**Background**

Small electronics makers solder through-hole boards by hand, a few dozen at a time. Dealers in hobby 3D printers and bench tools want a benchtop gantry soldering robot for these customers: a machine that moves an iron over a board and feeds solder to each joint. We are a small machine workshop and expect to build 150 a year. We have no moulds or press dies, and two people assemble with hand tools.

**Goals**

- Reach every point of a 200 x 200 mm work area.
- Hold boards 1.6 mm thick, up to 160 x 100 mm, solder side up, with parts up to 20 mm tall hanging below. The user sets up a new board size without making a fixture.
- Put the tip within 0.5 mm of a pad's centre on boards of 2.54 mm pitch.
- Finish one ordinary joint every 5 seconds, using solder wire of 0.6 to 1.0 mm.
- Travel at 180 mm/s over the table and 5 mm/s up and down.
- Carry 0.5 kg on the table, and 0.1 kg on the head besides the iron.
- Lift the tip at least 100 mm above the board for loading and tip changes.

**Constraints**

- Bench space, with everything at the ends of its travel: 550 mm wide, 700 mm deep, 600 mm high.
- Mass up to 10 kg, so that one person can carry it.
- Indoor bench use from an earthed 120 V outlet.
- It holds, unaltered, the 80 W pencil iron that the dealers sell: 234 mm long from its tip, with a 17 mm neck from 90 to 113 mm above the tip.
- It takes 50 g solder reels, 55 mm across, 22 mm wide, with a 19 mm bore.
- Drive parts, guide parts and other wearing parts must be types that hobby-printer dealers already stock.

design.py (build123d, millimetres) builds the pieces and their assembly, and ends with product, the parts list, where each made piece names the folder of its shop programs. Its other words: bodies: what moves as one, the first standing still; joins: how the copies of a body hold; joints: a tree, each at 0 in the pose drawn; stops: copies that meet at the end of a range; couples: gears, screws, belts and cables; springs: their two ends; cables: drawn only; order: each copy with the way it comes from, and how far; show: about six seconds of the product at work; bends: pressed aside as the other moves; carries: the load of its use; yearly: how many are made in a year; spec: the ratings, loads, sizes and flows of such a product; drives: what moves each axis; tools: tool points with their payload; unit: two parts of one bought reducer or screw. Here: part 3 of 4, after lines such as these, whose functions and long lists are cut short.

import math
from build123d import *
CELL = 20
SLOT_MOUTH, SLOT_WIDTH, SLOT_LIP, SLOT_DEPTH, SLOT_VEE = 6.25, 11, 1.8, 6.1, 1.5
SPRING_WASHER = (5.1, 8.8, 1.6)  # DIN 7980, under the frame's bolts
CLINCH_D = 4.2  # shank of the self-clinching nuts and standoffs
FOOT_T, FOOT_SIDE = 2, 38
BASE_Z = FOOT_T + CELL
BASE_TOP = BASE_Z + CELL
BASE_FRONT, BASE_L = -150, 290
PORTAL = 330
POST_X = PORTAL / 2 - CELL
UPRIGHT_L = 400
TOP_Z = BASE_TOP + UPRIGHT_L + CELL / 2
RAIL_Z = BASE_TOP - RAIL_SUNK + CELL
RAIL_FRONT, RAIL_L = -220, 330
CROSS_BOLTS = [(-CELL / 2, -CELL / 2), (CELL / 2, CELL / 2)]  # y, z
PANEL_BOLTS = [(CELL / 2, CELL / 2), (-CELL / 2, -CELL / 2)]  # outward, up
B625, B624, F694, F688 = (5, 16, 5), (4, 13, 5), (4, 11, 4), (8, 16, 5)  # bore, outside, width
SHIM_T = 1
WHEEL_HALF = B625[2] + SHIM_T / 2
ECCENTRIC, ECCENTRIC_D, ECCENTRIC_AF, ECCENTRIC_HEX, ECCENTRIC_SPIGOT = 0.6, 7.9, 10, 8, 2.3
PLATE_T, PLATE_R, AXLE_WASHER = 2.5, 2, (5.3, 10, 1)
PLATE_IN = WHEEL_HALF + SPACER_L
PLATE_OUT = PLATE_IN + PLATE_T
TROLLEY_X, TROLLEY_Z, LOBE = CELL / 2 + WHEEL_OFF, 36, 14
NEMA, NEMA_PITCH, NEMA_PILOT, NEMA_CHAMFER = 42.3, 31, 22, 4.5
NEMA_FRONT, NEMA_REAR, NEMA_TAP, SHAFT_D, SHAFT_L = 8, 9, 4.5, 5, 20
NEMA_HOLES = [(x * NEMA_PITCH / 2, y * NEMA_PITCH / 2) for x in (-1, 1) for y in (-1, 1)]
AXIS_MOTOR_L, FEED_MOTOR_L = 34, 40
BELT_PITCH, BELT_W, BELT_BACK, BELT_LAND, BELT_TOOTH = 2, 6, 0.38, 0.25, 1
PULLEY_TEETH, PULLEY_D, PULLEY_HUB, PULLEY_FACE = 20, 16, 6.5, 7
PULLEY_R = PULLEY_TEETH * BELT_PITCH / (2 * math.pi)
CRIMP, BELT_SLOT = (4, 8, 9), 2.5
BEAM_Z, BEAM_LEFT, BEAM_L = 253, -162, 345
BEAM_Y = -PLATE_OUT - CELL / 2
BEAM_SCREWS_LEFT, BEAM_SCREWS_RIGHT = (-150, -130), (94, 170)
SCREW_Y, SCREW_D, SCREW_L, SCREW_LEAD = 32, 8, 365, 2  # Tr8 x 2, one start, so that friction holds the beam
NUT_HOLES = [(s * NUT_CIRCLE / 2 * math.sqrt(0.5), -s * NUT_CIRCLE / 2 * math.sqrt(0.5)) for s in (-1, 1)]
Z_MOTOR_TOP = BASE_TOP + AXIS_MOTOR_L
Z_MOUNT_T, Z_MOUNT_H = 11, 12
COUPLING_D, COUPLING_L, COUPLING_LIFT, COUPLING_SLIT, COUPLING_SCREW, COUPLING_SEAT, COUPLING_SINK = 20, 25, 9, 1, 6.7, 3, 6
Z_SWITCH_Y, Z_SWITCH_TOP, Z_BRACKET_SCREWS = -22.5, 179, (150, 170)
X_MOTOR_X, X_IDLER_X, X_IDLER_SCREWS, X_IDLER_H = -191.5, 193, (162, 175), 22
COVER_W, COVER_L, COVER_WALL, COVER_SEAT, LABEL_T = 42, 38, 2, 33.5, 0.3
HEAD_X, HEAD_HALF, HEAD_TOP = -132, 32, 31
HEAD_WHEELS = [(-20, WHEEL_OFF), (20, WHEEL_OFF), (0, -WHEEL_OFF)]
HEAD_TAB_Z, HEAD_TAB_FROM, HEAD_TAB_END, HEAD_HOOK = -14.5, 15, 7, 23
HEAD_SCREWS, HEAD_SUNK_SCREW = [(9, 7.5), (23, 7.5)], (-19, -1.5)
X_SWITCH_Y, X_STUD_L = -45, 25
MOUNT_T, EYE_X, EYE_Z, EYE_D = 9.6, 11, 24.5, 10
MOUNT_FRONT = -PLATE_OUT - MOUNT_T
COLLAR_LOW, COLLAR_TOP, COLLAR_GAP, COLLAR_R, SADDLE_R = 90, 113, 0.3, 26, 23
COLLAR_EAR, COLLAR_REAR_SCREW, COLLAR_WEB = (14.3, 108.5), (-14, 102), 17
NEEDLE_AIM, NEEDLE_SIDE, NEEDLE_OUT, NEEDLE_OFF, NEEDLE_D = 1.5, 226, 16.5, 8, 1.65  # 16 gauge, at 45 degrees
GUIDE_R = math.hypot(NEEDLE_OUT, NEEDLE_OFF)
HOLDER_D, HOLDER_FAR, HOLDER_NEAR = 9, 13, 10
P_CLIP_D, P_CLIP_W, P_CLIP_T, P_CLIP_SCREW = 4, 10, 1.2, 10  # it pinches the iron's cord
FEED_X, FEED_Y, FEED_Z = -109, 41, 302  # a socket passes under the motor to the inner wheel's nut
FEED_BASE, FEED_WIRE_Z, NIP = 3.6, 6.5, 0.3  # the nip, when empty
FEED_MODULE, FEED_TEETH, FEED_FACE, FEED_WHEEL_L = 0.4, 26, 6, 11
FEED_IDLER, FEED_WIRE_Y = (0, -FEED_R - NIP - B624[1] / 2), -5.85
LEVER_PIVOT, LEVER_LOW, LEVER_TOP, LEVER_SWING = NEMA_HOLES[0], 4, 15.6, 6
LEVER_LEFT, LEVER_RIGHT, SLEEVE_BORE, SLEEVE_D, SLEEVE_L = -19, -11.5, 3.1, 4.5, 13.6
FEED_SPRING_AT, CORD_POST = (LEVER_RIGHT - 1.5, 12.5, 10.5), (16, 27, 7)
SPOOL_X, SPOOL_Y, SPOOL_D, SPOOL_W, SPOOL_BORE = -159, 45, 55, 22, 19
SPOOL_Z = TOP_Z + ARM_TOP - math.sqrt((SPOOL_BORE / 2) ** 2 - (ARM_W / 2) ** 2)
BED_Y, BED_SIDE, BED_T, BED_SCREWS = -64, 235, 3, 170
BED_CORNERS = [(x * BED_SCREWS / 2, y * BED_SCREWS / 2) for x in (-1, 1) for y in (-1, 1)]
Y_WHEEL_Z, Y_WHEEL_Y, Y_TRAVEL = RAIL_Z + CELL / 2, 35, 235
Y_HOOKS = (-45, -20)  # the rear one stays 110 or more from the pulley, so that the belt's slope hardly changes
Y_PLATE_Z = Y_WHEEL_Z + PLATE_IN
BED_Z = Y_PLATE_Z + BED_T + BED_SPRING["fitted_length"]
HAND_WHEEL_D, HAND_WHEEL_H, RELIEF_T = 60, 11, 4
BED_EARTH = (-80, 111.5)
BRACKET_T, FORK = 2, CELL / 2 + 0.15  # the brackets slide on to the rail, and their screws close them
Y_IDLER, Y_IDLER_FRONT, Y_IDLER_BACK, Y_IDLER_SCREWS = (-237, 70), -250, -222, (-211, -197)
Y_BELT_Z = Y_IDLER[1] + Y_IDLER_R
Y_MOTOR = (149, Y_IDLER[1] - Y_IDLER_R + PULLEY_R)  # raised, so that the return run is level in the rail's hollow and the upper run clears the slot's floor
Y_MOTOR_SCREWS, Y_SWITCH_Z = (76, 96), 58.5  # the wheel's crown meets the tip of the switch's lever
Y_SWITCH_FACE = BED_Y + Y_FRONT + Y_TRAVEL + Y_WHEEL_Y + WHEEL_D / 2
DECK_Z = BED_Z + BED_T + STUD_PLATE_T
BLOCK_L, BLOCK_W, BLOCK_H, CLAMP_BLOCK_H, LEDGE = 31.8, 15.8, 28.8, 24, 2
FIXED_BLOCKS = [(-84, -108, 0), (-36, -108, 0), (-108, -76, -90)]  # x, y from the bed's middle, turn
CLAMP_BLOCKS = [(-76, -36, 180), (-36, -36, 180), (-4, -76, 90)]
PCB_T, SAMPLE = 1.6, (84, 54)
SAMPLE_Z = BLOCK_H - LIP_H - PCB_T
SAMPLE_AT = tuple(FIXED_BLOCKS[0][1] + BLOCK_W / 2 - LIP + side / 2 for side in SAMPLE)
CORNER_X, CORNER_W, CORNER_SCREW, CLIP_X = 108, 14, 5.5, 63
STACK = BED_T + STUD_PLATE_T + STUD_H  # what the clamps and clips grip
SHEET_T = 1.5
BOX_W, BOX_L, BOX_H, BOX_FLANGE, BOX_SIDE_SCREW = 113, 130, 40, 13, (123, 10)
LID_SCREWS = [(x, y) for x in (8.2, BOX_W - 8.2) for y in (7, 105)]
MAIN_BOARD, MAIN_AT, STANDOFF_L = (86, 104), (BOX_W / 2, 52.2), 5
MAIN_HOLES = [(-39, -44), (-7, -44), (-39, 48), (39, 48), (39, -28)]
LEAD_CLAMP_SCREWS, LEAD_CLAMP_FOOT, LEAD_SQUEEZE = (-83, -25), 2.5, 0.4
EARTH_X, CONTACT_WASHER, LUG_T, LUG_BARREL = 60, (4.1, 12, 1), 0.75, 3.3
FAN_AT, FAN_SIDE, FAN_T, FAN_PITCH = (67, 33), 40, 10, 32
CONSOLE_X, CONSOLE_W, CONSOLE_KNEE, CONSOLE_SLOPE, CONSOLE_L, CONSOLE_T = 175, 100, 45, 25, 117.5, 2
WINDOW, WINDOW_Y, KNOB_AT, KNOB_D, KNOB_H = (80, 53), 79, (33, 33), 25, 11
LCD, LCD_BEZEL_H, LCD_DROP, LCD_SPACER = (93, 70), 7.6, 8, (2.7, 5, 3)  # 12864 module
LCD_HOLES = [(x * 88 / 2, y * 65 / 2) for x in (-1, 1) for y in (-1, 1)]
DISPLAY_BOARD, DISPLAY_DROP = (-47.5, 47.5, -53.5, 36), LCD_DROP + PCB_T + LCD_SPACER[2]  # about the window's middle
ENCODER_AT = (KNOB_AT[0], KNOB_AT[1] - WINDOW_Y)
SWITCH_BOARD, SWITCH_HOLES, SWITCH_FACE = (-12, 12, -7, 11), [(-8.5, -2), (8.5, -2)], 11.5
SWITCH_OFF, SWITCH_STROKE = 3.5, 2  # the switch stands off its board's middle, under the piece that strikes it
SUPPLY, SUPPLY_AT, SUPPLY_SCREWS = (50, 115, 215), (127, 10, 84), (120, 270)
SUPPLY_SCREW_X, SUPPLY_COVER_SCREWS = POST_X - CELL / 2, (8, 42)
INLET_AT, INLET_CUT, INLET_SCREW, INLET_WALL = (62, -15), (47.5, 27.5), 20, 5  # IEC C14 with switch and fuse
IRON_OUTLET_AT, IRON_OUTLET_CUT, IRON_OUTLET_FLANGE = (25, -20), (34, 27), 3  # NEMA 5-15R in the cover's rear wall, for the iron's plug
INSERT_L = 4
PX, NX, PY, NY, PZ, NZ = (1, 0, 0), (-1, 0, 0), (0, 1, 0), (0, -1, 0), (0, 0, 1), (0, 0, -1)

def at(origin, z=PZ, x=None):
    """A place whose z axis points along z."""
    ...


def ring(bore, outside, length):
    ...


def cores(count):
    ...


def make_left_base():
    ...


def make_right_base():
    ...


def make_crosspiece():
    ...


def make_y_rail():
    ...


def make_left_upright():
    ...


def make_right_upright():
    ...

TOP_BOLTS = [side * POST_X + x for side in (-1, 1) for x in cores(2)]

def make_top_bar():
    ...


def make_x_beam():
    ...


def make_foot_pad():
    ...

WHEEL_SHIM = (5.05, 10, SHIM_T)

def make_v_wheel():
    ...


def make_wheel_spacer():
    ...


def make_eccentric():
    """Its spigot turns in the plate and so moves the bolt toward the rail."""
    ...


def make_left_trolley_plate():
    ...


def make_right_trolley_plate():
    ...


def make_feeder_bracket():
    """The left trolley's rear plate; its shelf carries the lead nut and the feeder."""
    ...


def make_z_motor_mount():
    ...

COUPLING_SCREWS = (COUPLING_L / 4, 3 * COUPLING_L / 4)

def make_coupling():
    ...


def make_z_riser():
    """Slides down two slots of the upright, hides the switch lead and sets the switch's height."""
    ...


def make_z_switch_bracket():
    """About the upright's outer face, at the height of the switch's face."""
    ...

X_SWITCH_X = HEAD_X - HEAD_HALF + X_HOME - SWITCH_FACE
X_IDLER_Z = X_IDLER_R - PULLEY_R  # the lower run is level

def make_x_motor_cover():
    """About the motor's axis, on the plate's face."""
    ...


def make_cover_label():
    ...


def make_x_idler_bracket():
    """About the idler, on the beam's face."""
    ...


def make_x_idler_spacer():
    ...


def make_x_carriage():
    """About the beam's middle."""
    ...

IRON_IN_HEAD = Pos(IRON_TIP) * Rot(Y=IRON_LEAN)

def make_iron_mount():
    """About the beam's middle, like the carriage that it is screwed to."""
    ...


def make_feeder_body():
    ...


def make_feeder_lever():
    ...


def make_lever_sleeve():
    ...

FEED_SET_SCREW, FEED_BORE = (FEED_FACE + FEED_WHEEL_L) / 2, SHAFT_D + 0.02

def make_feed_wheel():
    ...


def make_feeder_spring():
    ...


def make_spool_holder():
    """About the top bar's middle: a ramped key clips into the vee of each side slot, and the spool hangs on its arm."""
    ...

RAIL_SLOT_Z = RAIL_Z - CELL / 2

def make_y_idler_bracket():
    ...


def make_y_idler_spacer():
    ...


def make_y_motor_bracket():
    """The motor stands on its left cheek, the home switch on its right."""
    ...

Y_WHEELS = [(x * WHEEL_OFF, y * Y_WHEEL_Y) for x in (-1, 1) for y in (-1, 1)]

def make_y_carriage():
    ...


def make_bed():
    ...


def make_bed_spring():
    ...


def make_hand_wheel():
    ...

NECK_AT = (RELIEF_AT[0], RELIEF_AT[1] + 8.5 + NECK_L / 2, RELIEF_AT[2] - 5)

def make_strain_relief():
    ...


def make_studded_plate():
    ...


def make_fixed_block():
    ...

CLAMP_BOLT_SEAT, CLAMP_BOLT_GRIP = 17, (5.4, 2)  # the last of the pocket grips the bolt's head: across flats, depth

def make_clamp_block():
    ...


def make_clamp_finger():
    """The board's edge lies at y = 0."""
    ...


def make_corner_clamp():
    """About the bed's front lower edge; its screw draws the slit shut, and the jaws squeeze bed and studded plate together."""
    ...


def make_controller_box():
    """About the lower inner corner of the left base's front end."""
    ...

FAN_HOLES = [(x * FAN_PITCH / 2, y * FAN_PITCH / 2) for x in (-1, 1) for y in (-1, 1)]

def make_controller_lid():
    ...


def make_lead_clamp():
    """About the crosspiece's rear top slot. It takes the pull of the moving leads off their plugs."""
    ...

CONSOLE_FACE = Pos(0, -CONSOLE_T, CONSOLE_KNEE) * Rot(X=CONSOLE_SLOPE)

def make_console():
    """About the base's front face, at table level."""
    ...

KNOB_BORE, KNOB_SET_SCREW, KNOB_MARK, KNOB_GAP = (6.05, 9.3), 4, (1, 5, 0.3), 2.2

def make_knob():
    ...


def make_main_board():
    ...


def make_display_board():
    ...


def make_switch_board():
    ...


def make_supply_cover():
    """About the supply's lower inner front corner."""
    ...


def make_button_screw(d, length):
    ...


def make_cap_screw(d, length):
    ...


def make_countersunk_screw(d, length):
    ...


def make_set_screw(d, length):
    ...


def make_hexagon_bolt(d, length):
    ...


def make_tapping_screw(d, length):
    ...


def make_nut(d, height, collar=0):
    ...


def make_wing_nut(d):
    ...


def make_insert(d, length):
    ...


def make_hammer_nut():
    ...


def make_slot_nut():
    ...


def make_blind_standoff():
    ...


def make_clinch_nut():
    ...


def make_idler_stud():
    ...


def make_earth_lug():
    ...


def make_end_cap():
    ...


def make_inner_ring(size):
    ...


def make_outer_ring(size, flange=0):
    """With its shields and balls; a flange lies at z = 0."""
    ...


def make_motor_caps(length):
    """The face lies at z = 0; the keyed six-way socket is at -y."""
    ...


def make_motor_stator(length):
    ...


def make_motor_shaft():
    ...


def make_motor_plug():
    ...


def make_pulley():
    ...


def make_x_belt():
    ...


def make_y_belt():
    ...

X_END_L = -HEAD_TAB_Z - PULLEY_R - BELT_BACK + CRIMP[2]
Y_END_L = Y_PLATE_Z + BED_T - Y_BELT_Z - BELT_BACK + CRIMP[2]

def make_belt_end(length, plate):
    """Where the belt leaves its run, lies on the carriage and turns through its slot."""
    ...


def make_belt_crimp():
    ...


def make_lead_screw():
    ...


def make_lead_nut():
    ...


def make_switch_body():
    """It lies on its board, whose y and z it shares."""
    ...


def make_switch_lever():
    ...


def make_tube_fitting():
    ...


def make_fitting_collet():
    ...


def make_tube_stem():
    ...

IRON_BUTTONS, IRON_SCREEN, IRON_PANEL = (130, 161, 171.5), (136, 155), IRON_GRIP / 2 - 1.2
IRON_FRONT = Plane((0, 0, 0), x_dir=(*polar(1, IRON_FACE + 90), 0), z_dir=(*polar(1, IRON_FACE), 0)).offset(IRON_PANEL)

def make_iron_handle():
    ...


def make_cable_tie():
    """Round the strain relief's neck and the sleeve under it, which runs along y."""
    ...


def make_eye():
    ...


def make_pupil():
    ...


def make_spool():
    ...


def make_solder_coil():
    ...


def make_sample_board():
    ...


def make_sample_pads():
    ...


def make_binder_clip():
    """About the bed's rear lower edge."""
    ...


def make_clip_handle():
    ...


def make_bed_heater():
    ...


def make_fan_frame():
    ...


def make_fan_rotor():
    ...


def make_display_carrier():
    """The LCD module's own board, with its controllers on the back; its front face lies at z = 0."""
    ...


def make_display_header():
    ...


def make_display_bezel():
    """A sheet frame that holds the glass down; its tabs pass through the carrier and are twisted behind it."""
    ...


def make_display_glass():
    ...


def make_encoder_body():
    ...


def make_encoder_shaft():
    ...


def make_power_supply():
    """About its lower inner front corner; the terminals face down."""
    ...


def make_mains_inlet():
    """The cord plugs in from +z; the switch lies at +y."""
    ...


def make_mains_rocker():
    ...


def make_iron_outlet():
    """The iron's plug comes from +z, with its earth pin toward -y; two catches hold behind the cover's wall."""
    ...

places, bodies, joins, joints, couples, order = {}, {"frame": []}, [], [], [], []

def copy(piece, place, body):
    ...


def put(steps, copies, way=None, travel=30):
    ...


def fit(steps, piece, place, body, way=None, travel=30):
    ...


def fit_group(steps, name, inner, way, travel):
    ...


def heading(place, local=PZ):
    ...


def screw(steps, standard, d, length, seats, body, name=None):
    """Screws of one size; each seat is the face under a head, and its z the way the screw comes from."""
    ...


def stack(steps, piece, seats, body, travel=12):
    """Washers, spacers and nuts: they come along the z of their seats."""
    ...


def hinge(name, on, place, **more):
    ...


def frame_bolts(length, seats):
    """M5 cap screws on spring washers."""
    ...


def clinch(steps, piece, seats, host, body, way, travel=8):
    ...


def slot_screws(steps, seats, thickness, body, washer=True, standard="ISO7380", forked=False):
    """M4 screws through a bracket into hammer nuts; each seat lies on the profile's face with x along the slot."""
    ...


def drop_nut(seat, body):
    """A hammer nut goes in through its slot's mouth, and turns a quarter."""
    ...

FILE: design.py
def bearing(steps, size, place, fixed, turning, way, travel=12):
    rings = [copy(f"Bearing {size} inner ring", place, fixed), copy(f"Bearing {size} outer ring", place, turning)]
    put(steps, rings, way, travel)
    return rings


def wheel(steps, place, body, axis, rail, way=None):
    """A V-wheel, sold with its bearings and shim in it; it goes on to its bolt along the z of its place, or from the given way."""
    name = f"wheel {len(places.get('V-wheel', [])) + 1}"
    parts = [copy("V-wheel", place, name), copy("Shim", place * Pos(Z=-SHIM_T / 2), body)]
    for z in (-WHEEL_HALF, SHIM_T / 2):
        parts += [copy("Bearing 625 inner ring", place * Pos(Z=z), body), copy("Bearing 625 outer ring", place * Pos(Z=z), name)]
    put(steps, parts, way or heading(place), 32)
    hinge(name, body, place)
    couples.append({"follows": name, "drive": axis, "between": [parts[0], rail], "friction": True})


def spacer(steps, place, body, eccentric, way=None):
    """Between a plate and the wheel at place; an eccentric stands off along the place's x."""
    seat = place * Pos(ECCENTRIC * eccentric, 0, -PLATE_IN)
    return fit(steps, "Eccentric" if eccentric else "Wheel spacer", seat, body, way or heading(place), 42)


def axle(steps, place, body, axis, rail, eccentric=False, thickness=PLATE_T):
    """Bolt through the plate, spacer, wheel, nut."""
    screw(steps, "ISO7380", 5, 30, [place * Pos(Z=-PLATE_IN - thickness) * Rot(X=180)], body)
    spacer(steps, place, body, eccentric)
    wheel(steps, place, body, axis, rail)
    stack(steps, "Lock nut M5", [place * Pos(Z=WHEEL_HALF)], body)


def axle_from_rear(steps, place, body, axis, rail, eccentric=False):
    """Wheel and spacer are threaded on their bolt, and go into the plate with it."""
    inner = []
    bolt, = screw(inner, "ISO7380", 5, 30, [place * Pos(Z=WHEEL_HALF)], body)
    wheel(inner, place, body, axis, rail, NY)
    spacer(inner, place, body, eccentric, NY)
    fit_group(steps, bolt, inner, PY, 14)


def p_clip(steps, seat, body):
    """The seat lies under its screw."""
    fit(steps, "P-clip", seat * Pos(-P_CLIP_SCREW), body, heading(seat), 10)
    stack(steps, "Washer M4", [seat * Pos(Z=2 * P_CLIP_T)], body)
    screw(steps, "ISO7380", 4, 8, [seat * Pos(Z=2 * P_CLIP_T + 0.8)], body)


def motor(steps, kind, face, body, rotor, way=None, travel=30):
    length = FEED_MOTOR_L if kind == "Feed" else AXIS_MOTOR_L
    parts = [copy(f"{kind} motor caps", face, body), copy(f"{kind} motor stator", face, body), copy(f"{kind} motor shaft", face, rotor)]
    put(steps, parts, way, travel)
    plug = fit(steps, "Motor plug", face * Pos(0, -NEMA / 2, 4.5 - length), body, heading(face, NY), 8)
    joins.append([plug, parts[0], "press"])
    hinge(rotor, body, face)
    return parts


def pulley(steps, place, rotor):
    name = fit(steps, "Pulley", place, rotor, heading(place), 19)
    for way, shaft in ((PX, SHAFT_D / 2), (PY, SHAFT_D / 2 - 0.5)):
        screw(steps, "ISO4026", 3, 5, [place * at(Vector(way) * (shaft + 5) + (0, 0, PULLEY_HUB / 2), way)], rotor)
    return name


def home_switch(steps, place, body, way, bracket=None):
    """On two standoffs in a steel bracket, or on the bosses of a printed piece."""
    inner, seats = [], [place * Pos(u, v) for u, v in SWITCH_HOLES]
    board = fit(inner, "Switch board", place, body)
    parts = [copy(piece, place * Pos(SWITCH_OFF), body) for piece in ("Switch body", "Switch lever")]
    put(inner, parts, heading(place))
    joins.append([parts[0], board, "solder"])
    if bracket:
        clinch(steps, "Standoff M2.5", [s * Pos(Z=-STANDOFF_L) for s in seats], bracket, body, NZ, 7)
    fit_group(steps, board, inner, way, 10 if bracket else 40)
    screw(steps, *(("ISO7380", 2.5, 6) if bracket else ("TAPPING", 2.2, 6.5)), [s * Pos(Z=PCB_T) for s in seats], body)
    return parts


def insert(steps, piece, place, host, body):
    joins.append([fit(steps, piece, place, body, heading(place), 14), host, "press"])


def belt_ends(steps, piece, length, seats, body):
    for seat in seats:
        end, crimp = copy(piece, seat, body), copy("Belt crimp", seat * Pos(Z=length - CRIMP[2]), body)
        steps.append({"put": [end], "in_place": "threaded"})
        put(steps, [crimp], heading(seat), 8)
        joins.append([crimp, end, "crimp"])


# ---- base and portal
fit(order, "Crosspiece", Pos(Z=BASE_Z), "frame")
for side, piece in ((-1, "Left base"), (1, "Right base")):
    base = fit(order, piece, Pos(side * POST_X, 0, BASE_Z), "frame", (side, 0, 0))
    frame_bolts(45, [at((side * (PORTAL / 2 - SLOT_DEPTH), y, BASE_Z + z), (side, 0, 0)) for y, z in CROSS_BOLTS])
    for y in (BASE_FRONT + CELL, BASE_FRONT + BASE_L - CELL):
        joins.append([fit(order, "Foot pad", Pos(side * POST_X, y), "frame", NZ), base, "glue"])
fit(order, "Y rail", Pos(Z=RAIL_Z), "frame", PZ)
for y in cores(2):  # slid into the rail's lower slot from the rear
    fit(order, "Slot nut", at((0, y, RAIL_Z - CELL + SLOT_LIP), NZ, PY), "frame", PY, RAIL_FRONT + RAIL_L + CELL)
frame_bolts(35, [at((0, y, FOOT_T + SLOT_DEPTH), NZ) for y in cores(2)])
for side, piece in ((-1, "Left upright"), (1, "Right upright")):
    fit(order, piece, Pos(side * POST_X, 0, BASE_TOP), "frame", PZ)
    frame_bolts(45, [at((side * POST_X + x, 0, FOOT_T + SLOT_DEPTH), NZ) for x in cores(2)])

# ---- controller
BOX = Pos(CELL - POST_X, BASE_FRONT, FOOT_T)
MAIN = BOX * Pos(*MAIN_AT, STANDOFF_L)
steps = []
fit(steps, "Controller box", BOX, "frame")
clinch(steps, "Standoff M3", [MAIN * Pos(x, y, -STANDOFF_L) for x, y in MAIN_HOLES], "Controller box-1", "frame", NZ)
clinch(steps, "Clinch nut", [BOX * at((x, y, BOX_H - 2 * SHEET_T), NZ) for x, y in LID_SCREWS], "Controller box-1", "frame", PZ)
slot_screws(steps, [BOX * at((0, *BOX_SIDE_SCREW), PX, PY)], SHEET_T, "frame")
steps.append({"put": [copy("Main board", MAIN, "frame")], "path": [[0, 5.5, 0], [0, 0, 45]]})
screw(steps, "ISO7380", 3, 6, [MAIN * Pos(x, y, PCB_T) for x, y in MAIN_HOLES], "frame")
fit_group(order, "controller", steps, NY, 135)
screw(order, "ISO7380", 5, 10, [at((-POST_X - x, BASE_FRONT - SHEET_T, BASE_Z + z), NY) for x, z in PANEL_BOLTS], "frame")
LID = BOX * Pos(Z=BOX_H - SHEET_T)
FAN = LID * Pos(*FAN_AT, -FAN_T)
steps = []
fit(steps, "Controller lid", LID, "frame")
put(steps, [copy("Fan frame", FAN, "frame"), copy("Fan rotor", FAN, "fan")], NZ)
hinge("fan", "frame", FAN)
screw(steps, "ISO7380", 3, 16, [FAN * Pos(x, y, FAN_T + SHEET_T) for x, y in FAN_HOLES], "frame")
stack(steps, "Lock nut M3", [FAN * at((x, y, 0), NZ) for x, y in FAN_HOLES], "frame")
fit_group(order, "lid", steps, PZ, 50)
screw(order, "ISO7380", 3, 6, [LID * Pos(x, y, SHEET_T) for x, y in LID_SCREWS], "frame")
LEAD_CLAMP = Pos(0, CELL / 2, BASE_TOP)
seats = [LEAD_CLAMP * Pos(x, 0) for x in LEAD_CLAMP_SCREWS]
for seat in seats:
    drop_nut(seat, "frame")
fit(order, "Lead clamp", LEAD_CLAMP, "frame", PZ, 10)
stack(order, "Washer M4", [seat * Pos(Z=LEAD_CLAMP_FOOT) for seat in seats], "frame")
screw(order, "ISO7380", 4, 8, [seat * Pos(Z=LEAD_CLAMP_FOOT + 0.8) for seat in seats], "frame")

# ---- Y axis and bed
Y_PLATE, BED, DECK = Pos(0, BED_Y, Y_PLATE_Z), Pos(0, BED_Y, BED_Z), Pos(0, BED_Y, DECK_Z)
steps = []
fit(steps, "Y carriage", Y_PLATE, "bed")
for x, y in Y_WHEELS:
    axle(steps, at((x, BED_Y + y, Y_WHEEL_Z), NZ, PY), "bed", "y", "Y rail-1", x > 0, thickness=BED_T)
fit_group(order, "Y carriage", steps, NY, 260)
Y_FACE = at((-FORK - BRACKET_T, *Y_MOTOR), PX, NZ) * Rot(Z=90)
Y_SWITCH = at((FORK + STANDOFF_L, Y_SWITCH_FACE + SWITCH_FACE, Y_SWITCH_Z), PX, PZ)
CHEEK = FORK + BRACKET_T - CELL / 2  # from the rail's face
steps, inner = [], []
fit(steps, "Y motor bracket", Pos(), "frame")
y_motor = motor(inner, "Axis", Y_FACE, "frame", "y motor")
y_pulley = pulley(inner, Y_FACE * Pos(Z=2.2), "y motor")
fit_group(steps, "Y motor", inner, NX, 24)
screw(steps, "ISO7380", 3, 6, [Y_FACE * Pos(u, v, BRACKET_T) for u, v in NEMA_HOLES], "frame")
y_switch = home_switch(steps, Y_SWITCH, "frame", PX, "Y motor bracket-1")
for side in (-1, 1):
    slot_screws(steps, [at((side * CELL / 2, y, RAIL_SLOT_Z), (side, 0, 0), PY) for y in Y_MOTOR_SCREWS], CHEEK, "frame", forked=True)
fit_group(order, "Y drive", steps, PY, 50)
Y_AXLE = at((0, *Y_IDLER), PX)
steps, inner = [], []
fit(steps, "Y idler bracket", Pos(), "frame")
for side in (-1, 1):
    slot_screws(steps, [at((side * CELL / 2, y, RAIL_SLOT_Z), (side, 0, 0), PY) for y in Y_IDLER_SCREWS], CHEEK, "frame", forked=True)
fit(inner, "Y idler spacer", at((-FORK, *Y_IDLER), PX), "frame")
y_idler = [bearing(inner, "F688", at((side * F688[2], *Y_IDLER), (-side, 0, 0)), "frame", f"y idler {k}", PX) for k, side in ((1, -1), (2, 1))]
fit(inner, "Y idler spacer", at((FORK, *Y_IDLER), NX), "frame", PX, 12)
fit_group(steps, "idler stack", inner, PZ, 25)
screw(steps, "ISO7380", 8, 35, [Y_AXLE * Pos(Z=FORK + BRACKET_T)], "frame")
stack(steps, "Lock nut M8", [at((-FORK - BRACKET_T, *Y_IDLER), NX)], "frame", 15)
fit_group(order, "Y idler", steps, NY, 40)
for k in (1, 2):
    hinge(f"y idler {k}", "frame", Y_AXLE)
order.append({"put": [copy("Y belt", Pos(), "frame")], "in_place": "threaded"})
belt_ends(order, "Y belt end", Y_END_L, [at((0, BED_Y + y, Y_BELT_Z + BELT_BACK), PZ, way) for y, way in zip(Y_HOOKS, (NY, PY))], "bed")

bed_springs = stack(order, "Bed spring", [Y_PLATE * Pos(x, y, BED_T) for x, y in BED_CORNERS], "bed")
steps = []
fit(steps, "Bed", BED, "bed")
joins.append([fit(steps, "Bed heater", BED, "bed", NZ), "Bed-1", "glue"])
BED_STUD = BED * at((*BED_EARTH, 0), NZ, NX)
BED_LUG = BED_STUD * Pos(Z=CONTACT_WASHER[2])
screw(steps, "ISO10642", 4, 10, [BED * Pos(*BED_EARTH, BED_T)], "bed")
for piece, seat in (("Contact washer", BED_STUD), ("Earth lug", BED_LUG), ("Lock nut M4", BED_LUG * Pos(Z=LUG_T))):
    stack(steps, piece, [seat], "bed")
fit_group(order, "bed", steps, PZ, 30)
screw(order, "ISO10642", 4, 35, [BED * Pos(x, y, BED_T) for x, y in BED_CORNERS], "bed")
RELIEF = Y_PLATE * Pos(*BED_CORNERS[1], -RELIEF_T)
fit(order, "Strain relief", RELIEF, "bed", NZ, 18)
order.append({"put": [copy("Cable tie", RELIEF * Pos(NECK_AT) * Pos(Y=-0.5), "bed")], "in_place": "tied"})
joins.append(["Cable tie-1", "Strain relief-1", "tie"])
for k, (x, y) in enumerate(BED_CORNERS):
    steps, place = [], Y_PLATE * Pos(x, y, -HAND_WHEEL_H - RELIEF_T * (k == 1))
    hand_wheel = fit(steps, "Hand wheel", place, "bed")
    joins.append([fit(steps, "Nut M4", place * at((0, 0, 3.4), NZ), "bed", NZ), hand_wheel, "press"])
    fit_group(order, hand_wheel, steps, NZ, 18 - RELIEF_T * (k == 1))

fit(order, "Studded plate", BED * Pos(Z=BED_T), "bed", PZ)
for side in (-1, 1):
    steps, place = [], BED * Pos(side * CORNER_X, -BED_SIDE / 2)
    clamp = fit(steps, "Corner clamp", place, "bed")
    insert(steps, "Insert M3", place * at((0, -CORNER_SCREW, -INSERT_L), NZ), clamp, "bed")
    screw(steps, "ISO7380", 3, 14, [place * Pos(0, -CORNER_SCREW, STACK + 3.2)], "bed")
    fit_group(order, clamp, steps, NY, 12)
    place = BED * Pos(side * CLIP_X, BED_SIDE / 2 + 3)
    clip = [copy("Binder clip", place, "bed"), copy("Clip handle", place * Pos(0, -8.6, STACK + 1.1) * Rot(X=35), "bed"), copy("Clip handle", place * Pos(0, -8.6, -1.1) * Rot(X=-35), "bed")]
    put(order, clip, PY, 12)
    joins.append([clip[0], "Studded plate-1", "clamp"])
for x, y, turn in FIXED_BLOCKS:
    joins.append([fit(order, "Fixed block", DECK * Pos(x, y) * Rot(Z=turn), "bed", PZ), "Studded plate-1", "press"])
clamps = [DECK * Pos(x, y) * Rot(Z=turn) for x, y, turn in CLAMP_BLOCKS]
for place in clamps:
    steps = []
    name = fit(steps, "Clamp block", place, "bed")
    bolt, = screw(steps, "ISO4017", 3, 16, [place * at((0, 0, CLAMP_BOLT_SEAT), NZ)], "bed")
    steps[-1]["travel"] = 36
    fit_group(order, name, steps, PZ, 10)
    joins += [[bolt, name, "press"], [name, "Studded plate-1", "press"]]
order.append({"put": [copy(piece, DECK * Pos(*SAMPLE_AT, SAMPLE_Z), "bed") for piece in ("Sample board", "Sample pads")], "path": [[1, 1, 0], [0, 0, 20]]})
for place, (x, y, turn) in zip(clamps, CLAMP_BLOCKS):
    reach = abs(x - SAMPLE_AT[0]) - SAMPLE[0] / 2 if turn == 90 else abs(y - SAMPLE_AT[1]) - SAMPLE[1] / 2
    order.append({"put": [copy("Clamp finger", place * Pos(0, reach, CLAMP_BLOCK_H), "bed")], "path": [[round(v, 4) for v in heading(place, NY) * (LEDGE + 1)], [0, 0, 12]]})
stack(order, "Wing nut M3", [place * Pos(Z=BLOCK_H) * Rot(Z=turn) for place, turn in zip(clamps, (100, 0, 90))], "bed")

# ---- supply and console
SUPPLY_PLACE = Pos(SUPPLY_AT)
INLET = SUPPLY_PLACE * at((SUPPLY[0] + 0.2 + INLET_WALL, *INLET_AT), PX, PZ)
IRON_OUTLET = SUPPLY_PLACE * at((IRON_OUTLET_AT[0], SUPPLY[1] + 2.2, IRON_OUTLET_AT[1]), PY, NX)
steps, inner = [], []
fit(steps, "Power supply", SUPPLY_PLACE, "frame")
fit(inner, "Supply cover", SUPPLY_PLACE, "frame")
for side in (-1, 1):
    insert(inner, "Insert M3", INLET * Pos(side * INLET_SCREW), "Supply cover-1", "frame")
put(inner, [copy("Mains inlet", INLET, "frame"), copy("Mains rocker", INLET, "frame")], PX, 35)
screw(inner, "ISO10642", 3, 6, [INLET * Pos(side * INLET_SCREW, 0, 3) for side in (-1, 1)], "frame")
joins.append([fit(inner, "Iron outlet", IRON_OUTLET, "frame", PY, 30), "Supply cover-1", "snap"])
fit_group(steps, "supply cover", inner, NZ, 45)
screw(steps, "ISO7380", 4, 8, [SUPPLY_PLACE * at((x, SUPPLY[1] + 2.2, SUPPLY_SCREWS[0] - SUPPLY_AT[2]), PY) for x in SUPPLY_COVER_SCREWS], "frame")
fit_group(order, "supply", steps, PY, 20)
screw(order, "ISO7380", 4, 20, [at((SUPPLY_SCREW_X, SLOT_DEPTH - CELL / 2, z), NY) for z in SUPPLY_SCREWS], "frame")
EARTH = at((EARTH_X, CELL, BASE_Z + CELL / 2), PY, PX)  # the frame's earth screw; its washer bites through the anodising
FRAME_LUGS = [EARTH * Pos(Z=CONTACT_WASHER[2] + k * LUG_T) * Rot(Z=180 * k) for k in range(2)]
drop_nut(EARTH, "frame")
for piece, seat in zip(("Contact washer", "Earth lug", "Earth lug"), (EARTH, *FRAME_LUGS)):
    stack(order, piece, [seat], "frame")
screw(order, "ISO7380", 4, 8, [FRAME_LUGS[1] * Pos(Z=LUG_T)], "frame")
CONSOLE = Pos(CONSOLE_X, BASE_FRONT)
PANEL = CONSOLE * CONSOLE_FACE
DISPLAY = PANEL * Pos(0, WINDOW_Y, -DISPLAY_DROP - PCB_T)
SCREEN, ENCODER = PANEL * Pos(0, WINDOW_Y, -LCD_DROP), DISPLAY * Pos(*ENCODER_AT, PCB_T) * Rot(Z=90)
steps, inner, normal = [], [], heading(PANEL)
fit(steps, "Console", CONSOLE, "frame")
clinch(steps, "Blind standoff", [PANEL * at((x, WINDOW_Y + y, 0), NZ) for x, y in LCD_HOLES], "Console-1", "frame", NZ, 12)
fit(inner, "Display board", DISPLAY, "frame")
put(inner, [copy("Encoder body", ENCODER, "frame"), copy("Encoder shaft", ENCODER, "knob")], normal)
screw(inner, "ISO7380", 2.5, 10, [DISPLAY * at((x, y, 0), NZ) for x, y in LCD_HOLES], "frame")
stack(inner, "Display spacer", [DISPLAY * Pos(x, y, PCB_T) for x, y in LCD_HOLES], "frame")
put(inner, [copy(f"Display {part}", SCREEN, "frame") for part in ("carrier", "header", "bezel", "glass")], normal)
joins += [["Display header-1", "Display board-1", "solder"], ["Encoder body-1", "Display board-1", "solder"]]
fit_group(steps, "display", inner, -normal, 24)
KNOB = PANEL * Pos(*KNOB_AT, KNOB_GAP) * Rot(Z=90)
fit(steps, "Knob", KNOB, "knob", normal, 12)
screw(steps, "ISO4026", 3, 8, [KNOB * at((0, 1.5 + 8, KNOB_SET_SCREW), PY)], "knob")
fit_group(order, "console", steps, NY, 120)
screw(order, "ISO7380", 5, 10, [at((POST_X + x, BASE_FRONT - CONSOLE_T, BASE_Z + z), NY) for x, z in PANEL_BOLTS], "frame")
hinge("knob", "frame", ENCODER)

# ---- foot of the Z axis
fit(order, "Z riser", Pos(-POST_X, 0, BASE_TOP), "frame", PZ, UPRIGHT_L + 5)
Z_SWITCH = at((STANDOFF_L - PLATE_T - PORTAL / 2, Z_SWITCH_Y, Z_SWITCH_TOP - SWITCH_FACE), PX, PY)
steps = []
fit(steps, "Z switch bracket", Pos(-PORTAL / 2, 0, Z_SWITCH_TOP), "frame")
z_switch = home_switch(steps, Z_SWITCH, "frame", PX, "Z switch bracket-1")
slot_screws(steps, [at((-PORTAL / 2, 0, z), NX, PZ) for z in Z_BRACKET_SCREWS], PLATE_T, "frame", washer=False)
fit_group(order, "Z switch", steps, PZ, 320)
Z_FACE = Pos(-POST_X, SCREW_Y, Z_MOTOR_TOP)
COUPLING = Z_FACE * Pos(Z=COUPLING_LIFT) * Rot(Z=180)
steps = []
z_motor = motor(steps, "Axis", Z_FACE * Rot(Z=180), "frame", "z motor")
fit(steps, "Z motor mount", Z_FACE, "frame", PZ)
screw(steps, "ISO7380", 3, 16, [Z_FACE * Pos(side * NEMA_PITCH / 2, -NEMA_PITCH / 2, Z_MOUNT_H) for side in (-1, 1)], "frame")
fit_group(order, "Z drive", steps, PY, 20)
screw(order, "ISO7380", 4, 25, [at((x - POST_X, CELL / 2 + Z_MOUNT_T, Z_MOTOR_TOP + Z_MOUNT_H / 2), PY) for x in cores(2)], "frame")
fit(order, "Coupling", COUPLING, "z motor", PZ, 15)
screw(order, "ISO4762", 3, 8, [COUPLING * at((COUPLING_SCREW, -COUPLING_SEAT, z), NY) for z in COUPLING_SCREWS], "z motor")
joins += [["Coupling-1", z_motor[2], "clamp"], ["Coupling-1", "Lead screw-1", "clamp"]]

# ---- beam with its trolleys
gantry, LEFT, RIGHT = [], Pos(-POST_X, 0, BEAM_Z), Pos(POST_X, 0, BEAM_Z)
fit(gantry, "Left trolley plate", LEFT, "beam")
inner_wheel, outer_wheels = LEFT * at((TROLLEY_X, 0, 0), PY, PZ), [LEFT * at((-TROLLEY_X, 0, z), PY, PZ) for z in (TROLLEY_Z, -TROLLEY_Z)]
screw(gantry, "ISO7380", 5, 40, [inner_wheel * Pos(Z=-PLATE_OUT) * Rot(X=180)], "beam")
fit(gantry, "X beam", Pos(0, BEAM_Y, BEAM_Z), "beam", NY)
screw(gantry, "ISO7380", 4, 16, [at((x, -PLATE_IN, BEAM_Z), PY) for x in BEAM_SCREWS_LEFT], "beam")
spacer(gantry, inner_wheel, "beam", True)
wheel(gantry, inner_wheel, "beam", "z", "Left upright-1")
fit(gantry, "Wheel spacer", inner_wheel * Pos(Z=WHEEL_HALF), "beam", PY, 20)
FEEDER = Pos(FEED_X, FEED_Y, FEED_Z)
OUTLET = FEEDER * at((21, FEED_WIRE_Y, FEED_WIRE_Z), PX)
FEED_FACE_AT = FEEDER * Pos(Z=-PLATE_T) * Rot(Z=180)
CORD_SEATS = {"beam": FEEDER * at((*CORD_POST[:2], 0), NZ, NY), "frame": Pos(CELL / 2 - POST_X, BASE_FRONT + BASE_L - 16, BASE_TOP)}
steps = []
fit(steps, "Feeder bracket", LEFT, "beam")
feed_motor = motor(steps, "Feed", FEED_FACE_AT, "beam", "feed", NZ, 24)
fit(steps, "Feeder body", FEEDER, "beam", PZ)
insert(steps, "Insert M6", OUTLET, "Feeder body-1", "beam")
screw(steps, "ISO7380", 3, 10, [FEEDER * Pos(x, y, FEED_BASE) for x, y in NEMA_HOLES[2:]], "beam")
screw(steps, "ISO10642", 3, 10, [FEEDER * Pos(*NEMA_HOLES[1], FEED_BASE)], "beam")
insert(steps, "Insert M4", CORD_SEATS["beam"], "Feeder body-1", "beam")
screw(steps, "ISO7380", 5, 40, [place * Pos(Z=PLATE_OUT) for place in outer_wheels], "beam")
for place in outer_wheels:
    fit(steps, "Wheel spacer", place * Pos(Z=WHEEL_HALF), "beam", NY, 42)
    wheel(steps, place, "beam", "z", "Left upright-1", NY)
    spacer(steps, place, "beam", False, NY)
fit_group(gantry, "feeder bracket", steps, PY, 12)
stack(gantry, "Lock nut M5", [inner_wheel * Pos(Z=PLATE_OUT)], "beam", 50)
stack(gantry, "Lock nut M5", [place * Pos(Z=-PLATE_OUT) * Rot(X=180) for place in outer_wheels], "beam")
HEAD = Pos(HEAD_X, BEAM_Y, BEAM_Z)
steps = []
fit(steps, "X carriage", HEAD, "head")
clinch(steps, "Standoff M3", [HEAD * at((x, -PLATE_IN, z), NY) for x, z in [*HEAD_SCREWS, HEAD_SUNK_SCREW]], "X carriage-1", "head", NZ)
for x, z in HEAD_WHEELS:  # heads at the rear, to pass the trolley plates
    place = HEAD * at((x, 0, z), PY, PX)
    axle_from_rear(steps, place, "head", "x", "X beam-1", z < 0)
    for piece, lift in (("Washer M5", 0), ("Lock nut M5", AXLE_WASHER[2])):
        stack(steps, piece, [place * Pos(Z=-PLATE_OUT - lift) * Rot(X=180)], "head")
fit_group(gantry, "X carriage", steps, PX, 360)
steps = []
fit(steps, "Right trolley plate", RIGHT, "beam")
axle(steps, RIGHT * at((-TROLLEY_X, 0, 0), PY, PZ), "beam", "z", "Right upright-1", True)
for z in (TROLLEY_Z, -TROLLEY_Z):  # heads at the rear, to pass the supply
    place = RIGHT * at((TROLLEY_X, 0, z), PY, PZ)
    axle_from_rear(steps, place, "beam", "z", "Right upright-1")
    stack(steps, "Lock nut M5", [place * Pos(Z=-PLATE_OUT) * Rot(X=180)], "beam")
fit_group(gantry, "right trolley", steps, PY, 12)
screw(gantry, "ISO7380", 4, 16, [at((x, -PLATE_IN, BEAM_Z), PY) for x in BEAM_SCREWS_RIGHT], "beam")

# ---- X drive
X_FACE = at((X_MOTOR_X, -PLATE_IN, BEAM_Z), NY, NZ)
COVER = Pos(X_MOTOR_X, -PLATE_OUT, BEAM_Z)
X_SWITCH = at((X_SWITCH_X, X_SWITCH_Y - PCB_T, BEAM_Z), PY, PZ)
steps = []
x_motor = motor(steps, "Axis", X_FACE, "beam", "x motor")
x_pulley = pulley(steps, X_FACE * Pos(Z=2.5), "x motor")
fit_group(gantry, "X motor", steps, PY, 25)
X_BRACKET = Pos(X_IDLER_X, BEAM_Y - CELL / 2, BEAM_Z)
X_AXLE = X_BRACKET * at((0, CELL / 2, X_IDLER_Z), PY)
steps = []
fit(steps, "X idler bracket", X_BRACKET, "beam")
clinch(steps, "Idler stud", [X_AXLE * Pos(Z=-CELL / 2 - PLATE_T)], "X idler bracket-1", "beam", NZ, X_STUD_L + 2)
fit(steps, "X idler spacer", X_AXLE * Pos(Z=-CELL / 2), "beam", PY)
x_idler = [bearing(steps, "F694", X_AXLE * Pos(Z=-F694[2] - SHIM_T / 2), "beam", "x idler 1", PY, 20)]
fit(steps, "Idler shim", X_AXLE * Pos(Z=-SHIM_T / 2), "beam", PY)
x_idler.append(bearing(steps, "F694", X_AXLE * Pos(Z=F694[2] + SHIM_T / 2) * Rot(X=180), "beam", "x idler 2", PY, 20))
fit(steps, "Idler shim", X_AXLE * Pos(Z=F694[2] + SHIM_T / 2), "beam", PY)
stack(steps, "Lock nut M4", [X_AXLE * Pos(Z=F694[2] + 1.5 * SHIM_T)], "beam")
x_stop = slot_screws(steps, [at((x, BEAM_Y - CELL / 2, BEAM_Z), NY, PX) for x in X_IDLER_SCREWS], PLATE_T, "beam", standard="ISO4762")
fit_group(gantry, "X idler", steps, PX, 32)
for k in (1, 2):
    hinge(f"x idler {k}", "beam", X_AXLE)
gantry.append({"put": [copy("X belt", Pos(0, BEAM_Y, BEAM_Z), "beam")], "in_place": "threaded"})
belt_ends(gantry, "X belt end", X_END_L, [HEAD * at((side * HEAD_HOOK, 0, -PULLEY_R - BELT_BACK), NZ, (side, 0, 0)) for side in (-1, 1)], "head")
steps = []
fit(steps, "X motor cover", COVER, "beam")
x_switch = home_switch(steps, X_SWITCH, "beam", PY)
fit_group(gantry, "X cover", steps, NY, 40)
screw(gantry, "ISO4762", 3, 40, [COVER * at((x, -COVER_SEAT, z), NY) for x, z in NEMA_HOLES], "beam")
joins.append([fit(gantry, "Cover label", COVER * at((0, -COVER_L, 0), NY), "beam", NY), "X motor cover-1", "glue"])

# ---- feeder and lead screw
FEED_WHEEL = FEEDER * Pos(Z=FEED_WIRE_Z - FEED_FACE / 2) * Rot(Z=180)
fit(gantry, "Feed wheel", FEED_WHEEL, "feed", PZ, 16)
screw(gantry, "ISO4026", 3, 4, [FEED_WHEEL * at((0, SHAFT_D / 2 - 0.5 + 4, FEED_SET_SCREW), PY)], "feed")
fit(gantry, "Lever sleeve", FEEDER * Pos(LEVER_PIVOT), "beam", PZ)
PINCH = FEEDER * Pos(*FEED_IDLER, FEED_WIRE_Z - B624[2] / 2)
steps = []
fit(steps, "Feeder lever", FEEDER, "lever")
insert(steps, "Insert M4", PINCH * at((0, 0, B624[2]), NZ), "Feeder lever-1", "lever")
bearing(steps, 624, PINCH, "lever", "pinch roller", NZ)
screw(steps, "ISO7380", 4, 10, [PINCH * Rot(X=180)], "lever")
fit_group(gantry, "feeder lever", steps, PZ, 20)
screw(gantry, "ISO7380", 3, 20, [FEEDER * Pos(*LEVER_PIVOT, SLEEVE_L)], "beam")
SPRING = FEEDER * at(FEED_SPRING_AT, PX)
fit(gantry, "Feeder spring", SPRING, "beam", PZ, 15)
hinge("lever", "beam", FEEDER * Pos(*LEVER_PIVOT, FEED_WIRE_Z), range=[-LEVER_SWING, 0])
hinge("pinch roller", "lever", PINCH)
put(gantry, [copy("Tube fitting", OUTLET, "beam"), copy("Fitting collet", OUTLET, "beam")], PX, 8)
joins.append([fit(gantry, "Tube stem", OUTLET, "beam", PX, 16), "Fitting collet-1", "press"])
LEAD_NUT = Pos(-POST_X, SCREW_Y, FEED_Z - PLATE_T)
put(gantry, [copy("Lead nut", LEAD_NUT, "beam"), copy("Lead screw", COUPLING * Pos(Z=COUPLING_L / 2), "z motor")], NZ, 170)
screw(gantry, "ISO7380", 3, 6, [LEAD_NUT * Pos(x, y, PLATE_T) for x, y in NUT_HOLES], "beam")
fit_group(order, "beam", gantry, PZ, 245)

# ---- top bar and spool
fit(order, "Top bar", Pos(Z=TOP_Z), "frame", PZ)
frame_bolts(25, [Pos(x, 0, TOP_Z + CELL / 2 - SLOT_DEPTH) for x in TOP_BOLTS])
joins.append([fit(order, "Spool holder", Pos(SPOOL_X, 0, TOP_Z), "frame", PZ, 18), "Top bar-1", "snap"])
for side in (-1, 1):
    joins.append([fit(order, "End cap", at((side * PORTAL / 2, 0, TOP_Z), (-side, 0, 0)), "frame", (side, 0, 0), 8), "Top bar-1", "press"])
SPOOL = at((SPOOL_X, SPOOL_Y, SPOOL_Z), PY)
order.append({"put": [copy("Spool", SPOOL, "spool"), copy("Solder coil", SPOOL, "spool")], "path": [[0, 0, 5], [0, 30, 0]]})
hinge("spool", "frame", SPOOL, slack=True)

# ---- iron and wire guide
IRON = HEAD * IRON_IN_HEAD
UP = heading(IRON)
steps, inner = [], []
fit(steps, "Iron mount", HEAD, "head")
insert(steps, "Insert M3", IRON * at((COLLAR_EAR[0], COLLAR_GAP, COLLAR_EAR[1]), NY), "Iron mount-1", "head")
for side in (-1, 1):
    place = HEAD * at((side * EYE_X, MOUNT_FRONT, EYE_Z), NY)
    put(steps, [eye := copy("Eye", place, "head"), copy("Pupil", place, "head")], NY)
    joins.append([eye, "Iron mount-1", "glue"])
put(inner, [copy(piece, IRON, "head") for piece in ("Iron handle", "Iron heater", "Iron board", "Iron screen", "Iron boot")]
    + [copy("Iron power button" if s == IRON_BUTTONS[-1] else "Iron button", IRON * Location(IRON_FRONT) * Pos(0, s), "head") for s in IRON_BUTTONS])
fit(inner, "Soldering tip", IRON, "head", -UP, 24)
fit(inner, "Tip sleeve", IRON, "head", -UP, 70)
fit_group(steps, "iron", inner, NY, 25)
inner = []
fit(inner, "Collar cap", IRON, "head")
insert(inner, "Insert M3", IRON * at((COLLAR_REAR_SCREW[0], -COLLAR_GAP, COLLAR_REAR_SCREW[1]), PY), "Collar cap-1", "head")
HOLDER = IRON * Rot(Z=NEEDLE_SIDE) * at((NEEDLE_OUT, NEEDLE_OFF, NEEDLE_AIM + NEEDLE_OUT), PY, PZ)
GUIDE = IRON * Rot(Z=NEEDLE_SIDE + math.degrees(math.atan2(NEEDLE_OFF, NEEDLE_OUT))) * Pos(GUIDE_R) * Rot(Z=90)
NEEDLE = IRON * Rot(Z=NEEDLE_SIDE) * at((0, 0, NEEDLE_AIM), (1, 0, 1), PY)
screw(inner, "ISO7380", 5, 100, [GUIDE * Pos(Z=COLLAR_TOP)], "head", "Guide bolt")
stack(inner, "Nut M5", [GUIDE * at((0, 0, COLLAR_TOP - COLLAR_WEB), NZ)], "head", 100)
fit(inner, "Wing nut M5", GUIDE * Pos(Z=NEEDLE_AIM + NEEDLE_OUT + HOLDER_D / 2) * Rot(Z=20), "head", -UP, 25)
fit(inner, "Needle holder", HOLDER, "head", -UP, 12)
put(inner, [copy("Needle", NEEDLE, "head"), copy("Needle hub", NEEDLE, "head")], heading(NEEDLE), 26)
joins.append([fit(inner, "Luer adapter", NEEDLE, "head", heading(NEEDLE), 8), "Needle hub-1", "press"])
screw(inner, "ISO4026", 3, 4, [HOLDER * at((0, 0, -NEEDLE_OFF - NEEDLE_D / 2 - 4), NZ)], "head")
fit_group(steps, "wire guide", inner, NY, 30)
screw(steps, "ISO7380", 3, 8, [IRON * at((COLLAR_EAR[0], -COLLAR_GAP - 3.2, COLLAR_EAR[1]), NY)], "head")
screw(steps, "ISO7380", 3, 8, [IRON * at((COLLAR_REAR_SCREW[0], 3.7, COLLAR_REAR_SCREW[1]), PY)], "head")
fit_group(order, "iron mount", steps, NY, 20)
screw(order, "ISO7380", 3, 12, [HEAD * at((x, MOUNT_FRONT, z), NY) for x, z in HEAD_SCREWS], "head")
screw(order, "ISO7380", 3, 8, [HEAD * at((HEAD_SUNK_SCREW[0], MOUNT_FRONT + 4, HEAD_SUNK_SCREW[1]), NY)], "head")

CORD_CLIPS = [Location(Plane((-44, -50, 367), x_dir=(0.2, 0, 1), z_dir=(1, 0.7, -0.2))), Location(Plane((8, -19, 303), x_dir=(1, 0, 0.2), z_dir=(0.2, 0.5, -1)))]
CLIP_BODIES = ("head", "beam")
for place, body in zip(CORD_CLIPS, CLIP_BODIES):
    fit(order, "Cord clip", place, body, heading(place, PX), 10)
drop_nut(CORD_SEATS["frame"] * Rot(Z=90), "frame")
for body, seat in CORD_SEATS.items():  # between these two the iron's cord hangs to the left of the bed's travel
    p_clip(order, seat, body)
LEAD_CONNECTOR = Pos(-137, -65, BASE_TOP)
MAINS_PLUG = SUPPLY_PLACE * Pos(IRON_OUTLET_AT[0], SUPPLY[1] + 2.2 + IRON_OUTLET_FLANGE + 38, IRON_OUTLET_AT[1] - 9) * Rot(Z=-90)  # its face, 38 from the cord, meets the outlet
fit(order, "Lead connector", LEAD_CONNECTOR, "frame", PZ, 10)
joins.append([fit(order, "Mains plug", MAINS_PLUG, "frame", PY, 22), "Iron outlet-1", "press"])


def copies(piece, shape):
    return [place * shape for place in places[piece]]


if __name__ == "__main__":
    assembly = Compound(children=[
        *copies("Crosspiece", make_crosspiece()),  # Crosspiece
        *copies("Left base", make_left_base()),  # Left base
        *copies("Spring washer M5", ring(*SPRING_WASHER)),  # Spring washer M5
        *copies("Cap screw M5x45", make_cap_screw(5, 45)),  # Cap screw M5x45
        *copies("Foot pad", make_foot_pad()),  # Foot pad
        *copies("Right base", make_right_base()),  # Right base
        *copies("Y rail", make_y_rail()),  # Y rail
        *copies("Slot nut", make_slot_nut()),  # Slot nut
        *copies("Cap screw M5x35", make_cap_screw(5, 35)),  # Cap screw M5x35
        *copies("Left upright", make_left_upright()),  # Left upright
        *copies("Right upright", make_right_upright()),  # Right upright
        *copies("Controller box", make_controller_box()),  # Controller box
        *copies("Standoff M3", ring(3, CLINCH_D, STANDOFF_L)),  # Standoff M3
        *copies("Clinch nut", make_clinch_nut()),  # Clinch nut
        *copies("Washer M4", ring(4.3, 9, 0.8)),  # Washer M4
        *copies("Button screw M4x8", make_button_screw(4, 8)),  # Button screw M4x8
        *copies("Hammer nut", make_hammer_nut()),  # Hammer nut
        *copies("Main board", make_main_board()),  # Main board
        *copies("Button screw M3x6", make_button_screw(3, 6)),  # Button screw M3x6
        *copies("Button screw M5x10", make_button_screw(5, 10)),  # Button screw M5x10
        *copies("Controller lid", make_controller_lid()),  # Controller lid
        *copies("Fan frame", make_fan_frame()),  # Fan frame
        *copies("Fan rotor", make_fan_rotor()),  # Fan rotor
        *copies("Button screw M3x16", make_button_screw(3, 16)),  # Button screw M3x16
        *copies("Lock nut M3", make_nut(3, 2.4, 1.6)),  # Lock nut M3
        *copies("Lead clamp", make_lead_clamp()),  # Lead clamp
        *copies("Y carriage", make_y_carriage()),  # Y carriage
        *copies("Button screw M5x30", make_button_screw(5, 30)),  # Button screw M5x30
        *copies("Wheel spacer", make_wheel_spacer()),  # Wheel spacer
        *copies("V-wheel", make_v_wheel()),  # V-wheel
        *copies("Bearing 625 inner ring", make_inner_ring(B625)),  # Bearing 625 inner ring
        *copies("Bearing 625 outer ring", make_outer_ring(B625)),  # Bearing 625 outer ring
        *copies("Shim", ring(*WHEEL_SHIM)),  # Shim
        *copies("Lock nut M5", make_nut(5, 4.7, 1.5)),  # Lock nut M5
        *copies("Eccentric", make_eccentric()),  # Eccentric
        *copies("Y motor bracket", make_y_motor_bracket()),  # Y motor bracket
        *copies("Axis motor caps", make_motor_caps(AXIS_MOTOR_L)),  # Axis motor caps
        *copies("Axis motor stator", make_motor_stator(AXIS_MOTOR_L)),  # Axis motor stator
        *copies("Axis motor shaft", make_motor_shaft()),  # Axis motor shaft
        *copies("Motor plug", make_motor_plug()),  # Motor plug
        *copies("Pulley", make_pulley()),  # Pulley
        *copies("Set screw M3x5", make_set_screw(3, 5)),  # Set screw M3x5
        *copies("Switch board", make_switch_board()),  # Switch board
        *copies("Switch body", make_switch_body()),  # Switch body
        *copies("Switch lever", make_switch_lever()),  # Switch lever
        *copies("Standoff M2.5", ring(2.5, CLINCH_D, STANDOFF_L)),  # Standoff M2.5
        *copies("Button screw M2.5x6", make_button_screw(2.5, 6)),  # Button screw M2.5x6
        *copies("Y idler bracket", make_y_idler_bracket()),  # Y idler bracket
        *copies("Y idler spacer", make_y_idler_spacer()),  # Y idler spacer
        *copies("Bearing F688 inner ring", make_inner_ring(F688)),  # Bearing F688 inner ring
        *copies("Bearing F688 outer ring", make_outer_ring(F688, 18)),  # Bearing F688 outer ring
        *copies("Button screw M8x35", make_button_screw(8, 35)),  # Button screw M8x35
        *copies("Lock nut M8", make_nut(8, 6.8, 2.4)),  # Lock nut M8
        *copies("Y belt", make_y_belt()),  # Y belt
        *copies("Y belt end", make_belt_end(Y_END_L, BED_T)),  # Y belt end
        *copies("Belt crimp", make_belt_crimp()),  # Belt crimp
        *copies("Bed spring", make_bed_spring()),  # Bed spring
        *copies("Bed", make_bed()),  # Bed
        *copies("Bed heater", make_bed_heater()),  # Bed heater
        *copies("Countersunk screw M4x10", make_countersunk_screw(4, 10)),  # Countersunk screw M4x10
        *copies("Contact washer", ring(*CONTACT_WASHER)),  # Contact washer
        *copies("Earth lug", make_earth_lug()),  # Earth lug
        *copies("Lock nut M4", make_nut(4, 3.2, 1.8)),  # Lock nut M4

        *copies("Countersunk screw M4x35", make_countersunk_screw(4, 35)),  # Countersunk screw M4x35
        *copies("Strain relief", make_strain_relief()),  # Strain relief
        *copies("Cable tie", make_cable_tie()),  # Cable tie
        *copies("Hand wheel", make_hand_wheel()),  # Hand wheel
        *copies("Nut M4", make_nut(4, 3.2)),  # Nut M4
        *copies("Studded plate", make_studded_plate()),  # Studded plate
        *copies("Corner clamp", make_corner_clamp()),  # Corner clamp
        *copies("Insert M3", make_insert(3, INSERT_L)),  # Insert M3
        *copies("Button screw M3x14", make_button_screw(3, 14)),  # Button screw M3x14
        *copies("Binder clip", make_binder_clip()),  # Binder clip
        *copies("Clip handle", make_clip_handle()),  # Clip handle
        *copies("Fixed block", make_fixed_block()),  # Fixed block
        *copies("Clamp block", make_clamp_block()),  # Clamp block
        *copies("Hexagon bolt M3x16", make_hexagon_bolt(3, 16)),  # Hexagon bolt M3x16
        *copies("Clamp finger", make_clamp_finger()),  # Clamp finger
        *copies("Sample board", make_sample_board()),  # Sample board
        *copies("Sample pads", make_sample_pads()),  # Sample pads
        *copies("Wing nut M3", make_wing_nut(3)),  # Wing nut M3
        *copies("Power supply", make_power_supply()),  # Power supply
        *copies("Supply cover", make_supply_cover()),  # Supply cover
        *copies("Mains inlet", make_mains_inlet()),  # Mains inlet
        *copies("Mains rocker", make_mains_rocker()),  # Mains rocker
        *copies("Iron outlet", make_iron_outlet()),  # Iron outlet
        *copies("Countersunk screw M3x6", make_countersunk_screw(3, 6)),  # Countersunk screw M3x6
        *copies("Button screw M4x20", make_button_screw(4, 20)),  # Button screw M4x20
        *copies("Console", make_console()),  # Console
        *copies("Blind standoff", make_blind_standoff()),  # Blind standoff
        *copies("Display board", make_display_board()),  # Display board
        *copies("Display spacer", ring(*LCD_SPACER)),  # Display spacer
        *copies("Display carrier", make_display_carrier()),  # Display carrier
        *copies("Display header", make_display_header()),  # Display header
        *copies("Display bezel", make_display_bezel()),  # Display bezel
        *copies("Display glass", make_display_glass()),  # Display glass
        *copies("Encoder body", make_encoder_body()),  # Encoder body
        *copies("Encoder shaft", make_encoder_shaft()),  # Encoder shaft
        *copies("Button screw M2.5x10", make_button_screw(2.5, 10)),  # Button screw M2.5x10
        *copies("Knob", make_knob()),  # Knob
        *copies("Set screw M3x8", make_set_screw(3, 8)),  # Set screw M3x8
        *copies("Z riser", make_z_riser()),  # Z riser
        *copies("Z switch bracket", make_z_switch_bracket()),  # Z switch bracket
        *copies("Z motor mount", make_z_motor_mount()),  # Z motor mount
        *copies("Button screw M4x25", make_button_screw(4, 25)),  # Button screw M4x25
        *copies("Coupling", make_coupling()),  # Coupling
        *copies("Cap screw M3x8", make_cap_screw(3, 8)),  # Cap screw M3x8
        *copies("Left trolley plate", make_left_trolley_plate()),  # Left trolley plate
        *copies("Button screw M5x40", make_button_screw(5, 40)),  # Button screw M5x40
        *copies("X beam", make_x_beam()),  # X beam
        *copies("Button screw M4x16", make_button_screw(4, 16)),  # Button screw M4x16
        *copies("Feeder bracket", make_feeder_bracket()),  # Feeder bracket
        *copies("Feed motor caps", make_motor_caps(FEED_MOTOR_L)),  # Feed motor caps
        *copies("Feed motor stator", make_motor_stator(FEED_MOTOR_L)),  # Feed motor stator
        *copies("Feed motor shaft", make_motor_shaft()),  # Feed motor shaft
        *copies("Feeder body", make_feeder_body()),  # Feeder body
        *copies("Insert M6", make_insert(6, 6)),  # Insert M6
        *copies("Button screw M3x10", make_button_screw(3, 10)),  # Button screw M3x10
        *copies("Countersunk screw M3x10", make_countersunk_screw(3, 10)),  # Countersunk screw M3x10
        *copies("X carriage", make_x_carriage()),  # X carriage
        *copies("Washer M5", ring(*AXLE_WASHER)),  # Washer M5
        *copies("Right trolley plate", make_right_trolley_plate()),  # Right trolley plate
        *copies("X idler bracket", make_x_idler_bracket()),  # X idler bracket
        *copies("Idler stud", make_idler_stud()),  # Idler stud
        *copies("X idler spacer", make_x_idler_spacer()),  # X idler spacer
        *copies("Bearing F694 inner ring", make_inner_ring(F694)),  # Bearing F694 inner ring
        *copies("Bearing F694 outer ring", make_outer_ring(F694, 12.5)),  # Bearing F694 outer ring
        *copies("Idler shim", ring(4.05, 6, SHIM_T)),  # Idler shim
        *copies("Cap screw M4x8", make_cap_screw(4, 8)),  # Cap screw M4x8
        *copies("X belt", make_x_belt()),  # X belt
        *copies("X belt end", make_belt_end(X_END_L, PLATE_T)),  # X belt end
        *copies("X motor cover", make_x_motor_cover()),  # X motor cover
        *copies("Tapping screw 2.2x6.5", make_tapping_screw(2.2, 6.5)),  # Tapping screw 2.2x6.5
        *copies("Cap screw M3x40", make_cap_screw(3, 40)),  # Cap screw M3x40
        *copies("Cover label", make_cover_label()),  # Cover label
        *copies("Feed wheel", make_feed_wheel()),  # Feed wheel
        *copies("Set screw M3x4", make_set_screw(3, 4)),  # Set screw M3x4
        *copies("Lever sleeve", make_lever_sleeve()),  # Lever sleeve
        *copies("Feeder lever", make_feeder_lever()),  # Feeder lever
        *copies("Insert M4", make_insert(4, 6)),  # Insert M4
        *copies("Bearing 624 inner ring", make_inner_ring(B624)),  # Bearing 624 inner ring
        *copies("Bearing 624 outer ring", make_outer_ring(B624)),  # Bearing 624 outer ring
        *copies("Button screw M4x10", make_button_screw(4, 10)),  # Button screw M4x10
        *copies("Button screw M3x20", make_button_screw(3, 20)),  # Button screw M3x20
        *copies("Feeder spring", make_feeder_spring()),  # Feeder spring
        *copies("Tube fitting", make_tube_fitting()),  # Tube fitting
        *copies("Fitting collet", make_fitting_collet()),  # Fitting collet
        *copies("Tube stem", make_tube_stem()),  # Tube stem
        *copies("Lead nut", make_lead_nut()),  # Lead nut
        *copies("Lead screw", make_lead_screw()),  # Lead screw
        *copies("Top bar", make_top_bar()),  # Top bar
        *copies("Cap screw M5x25", make_cap_screw(5, 25)),  # Cap screw M5x25
        *copies("Spool holder", make_spool_holder()),  # Spool holder
        *copies("End cap", make_end_cap()),  # End cap
        *copies("Spool", make_spool()),  # Spool
        *copies("Solder coil", make_solder_coil()),  # Solder coil
        *copies("Iron mount", make_iron_mount()),  # Iron mount
        *copies("Eye", make_eye()),  # Eye
        *copies("Pupil", make_pupil()),  # Pupil
        *copies("Iron handle", make_iron_handle()),  # Iron handle
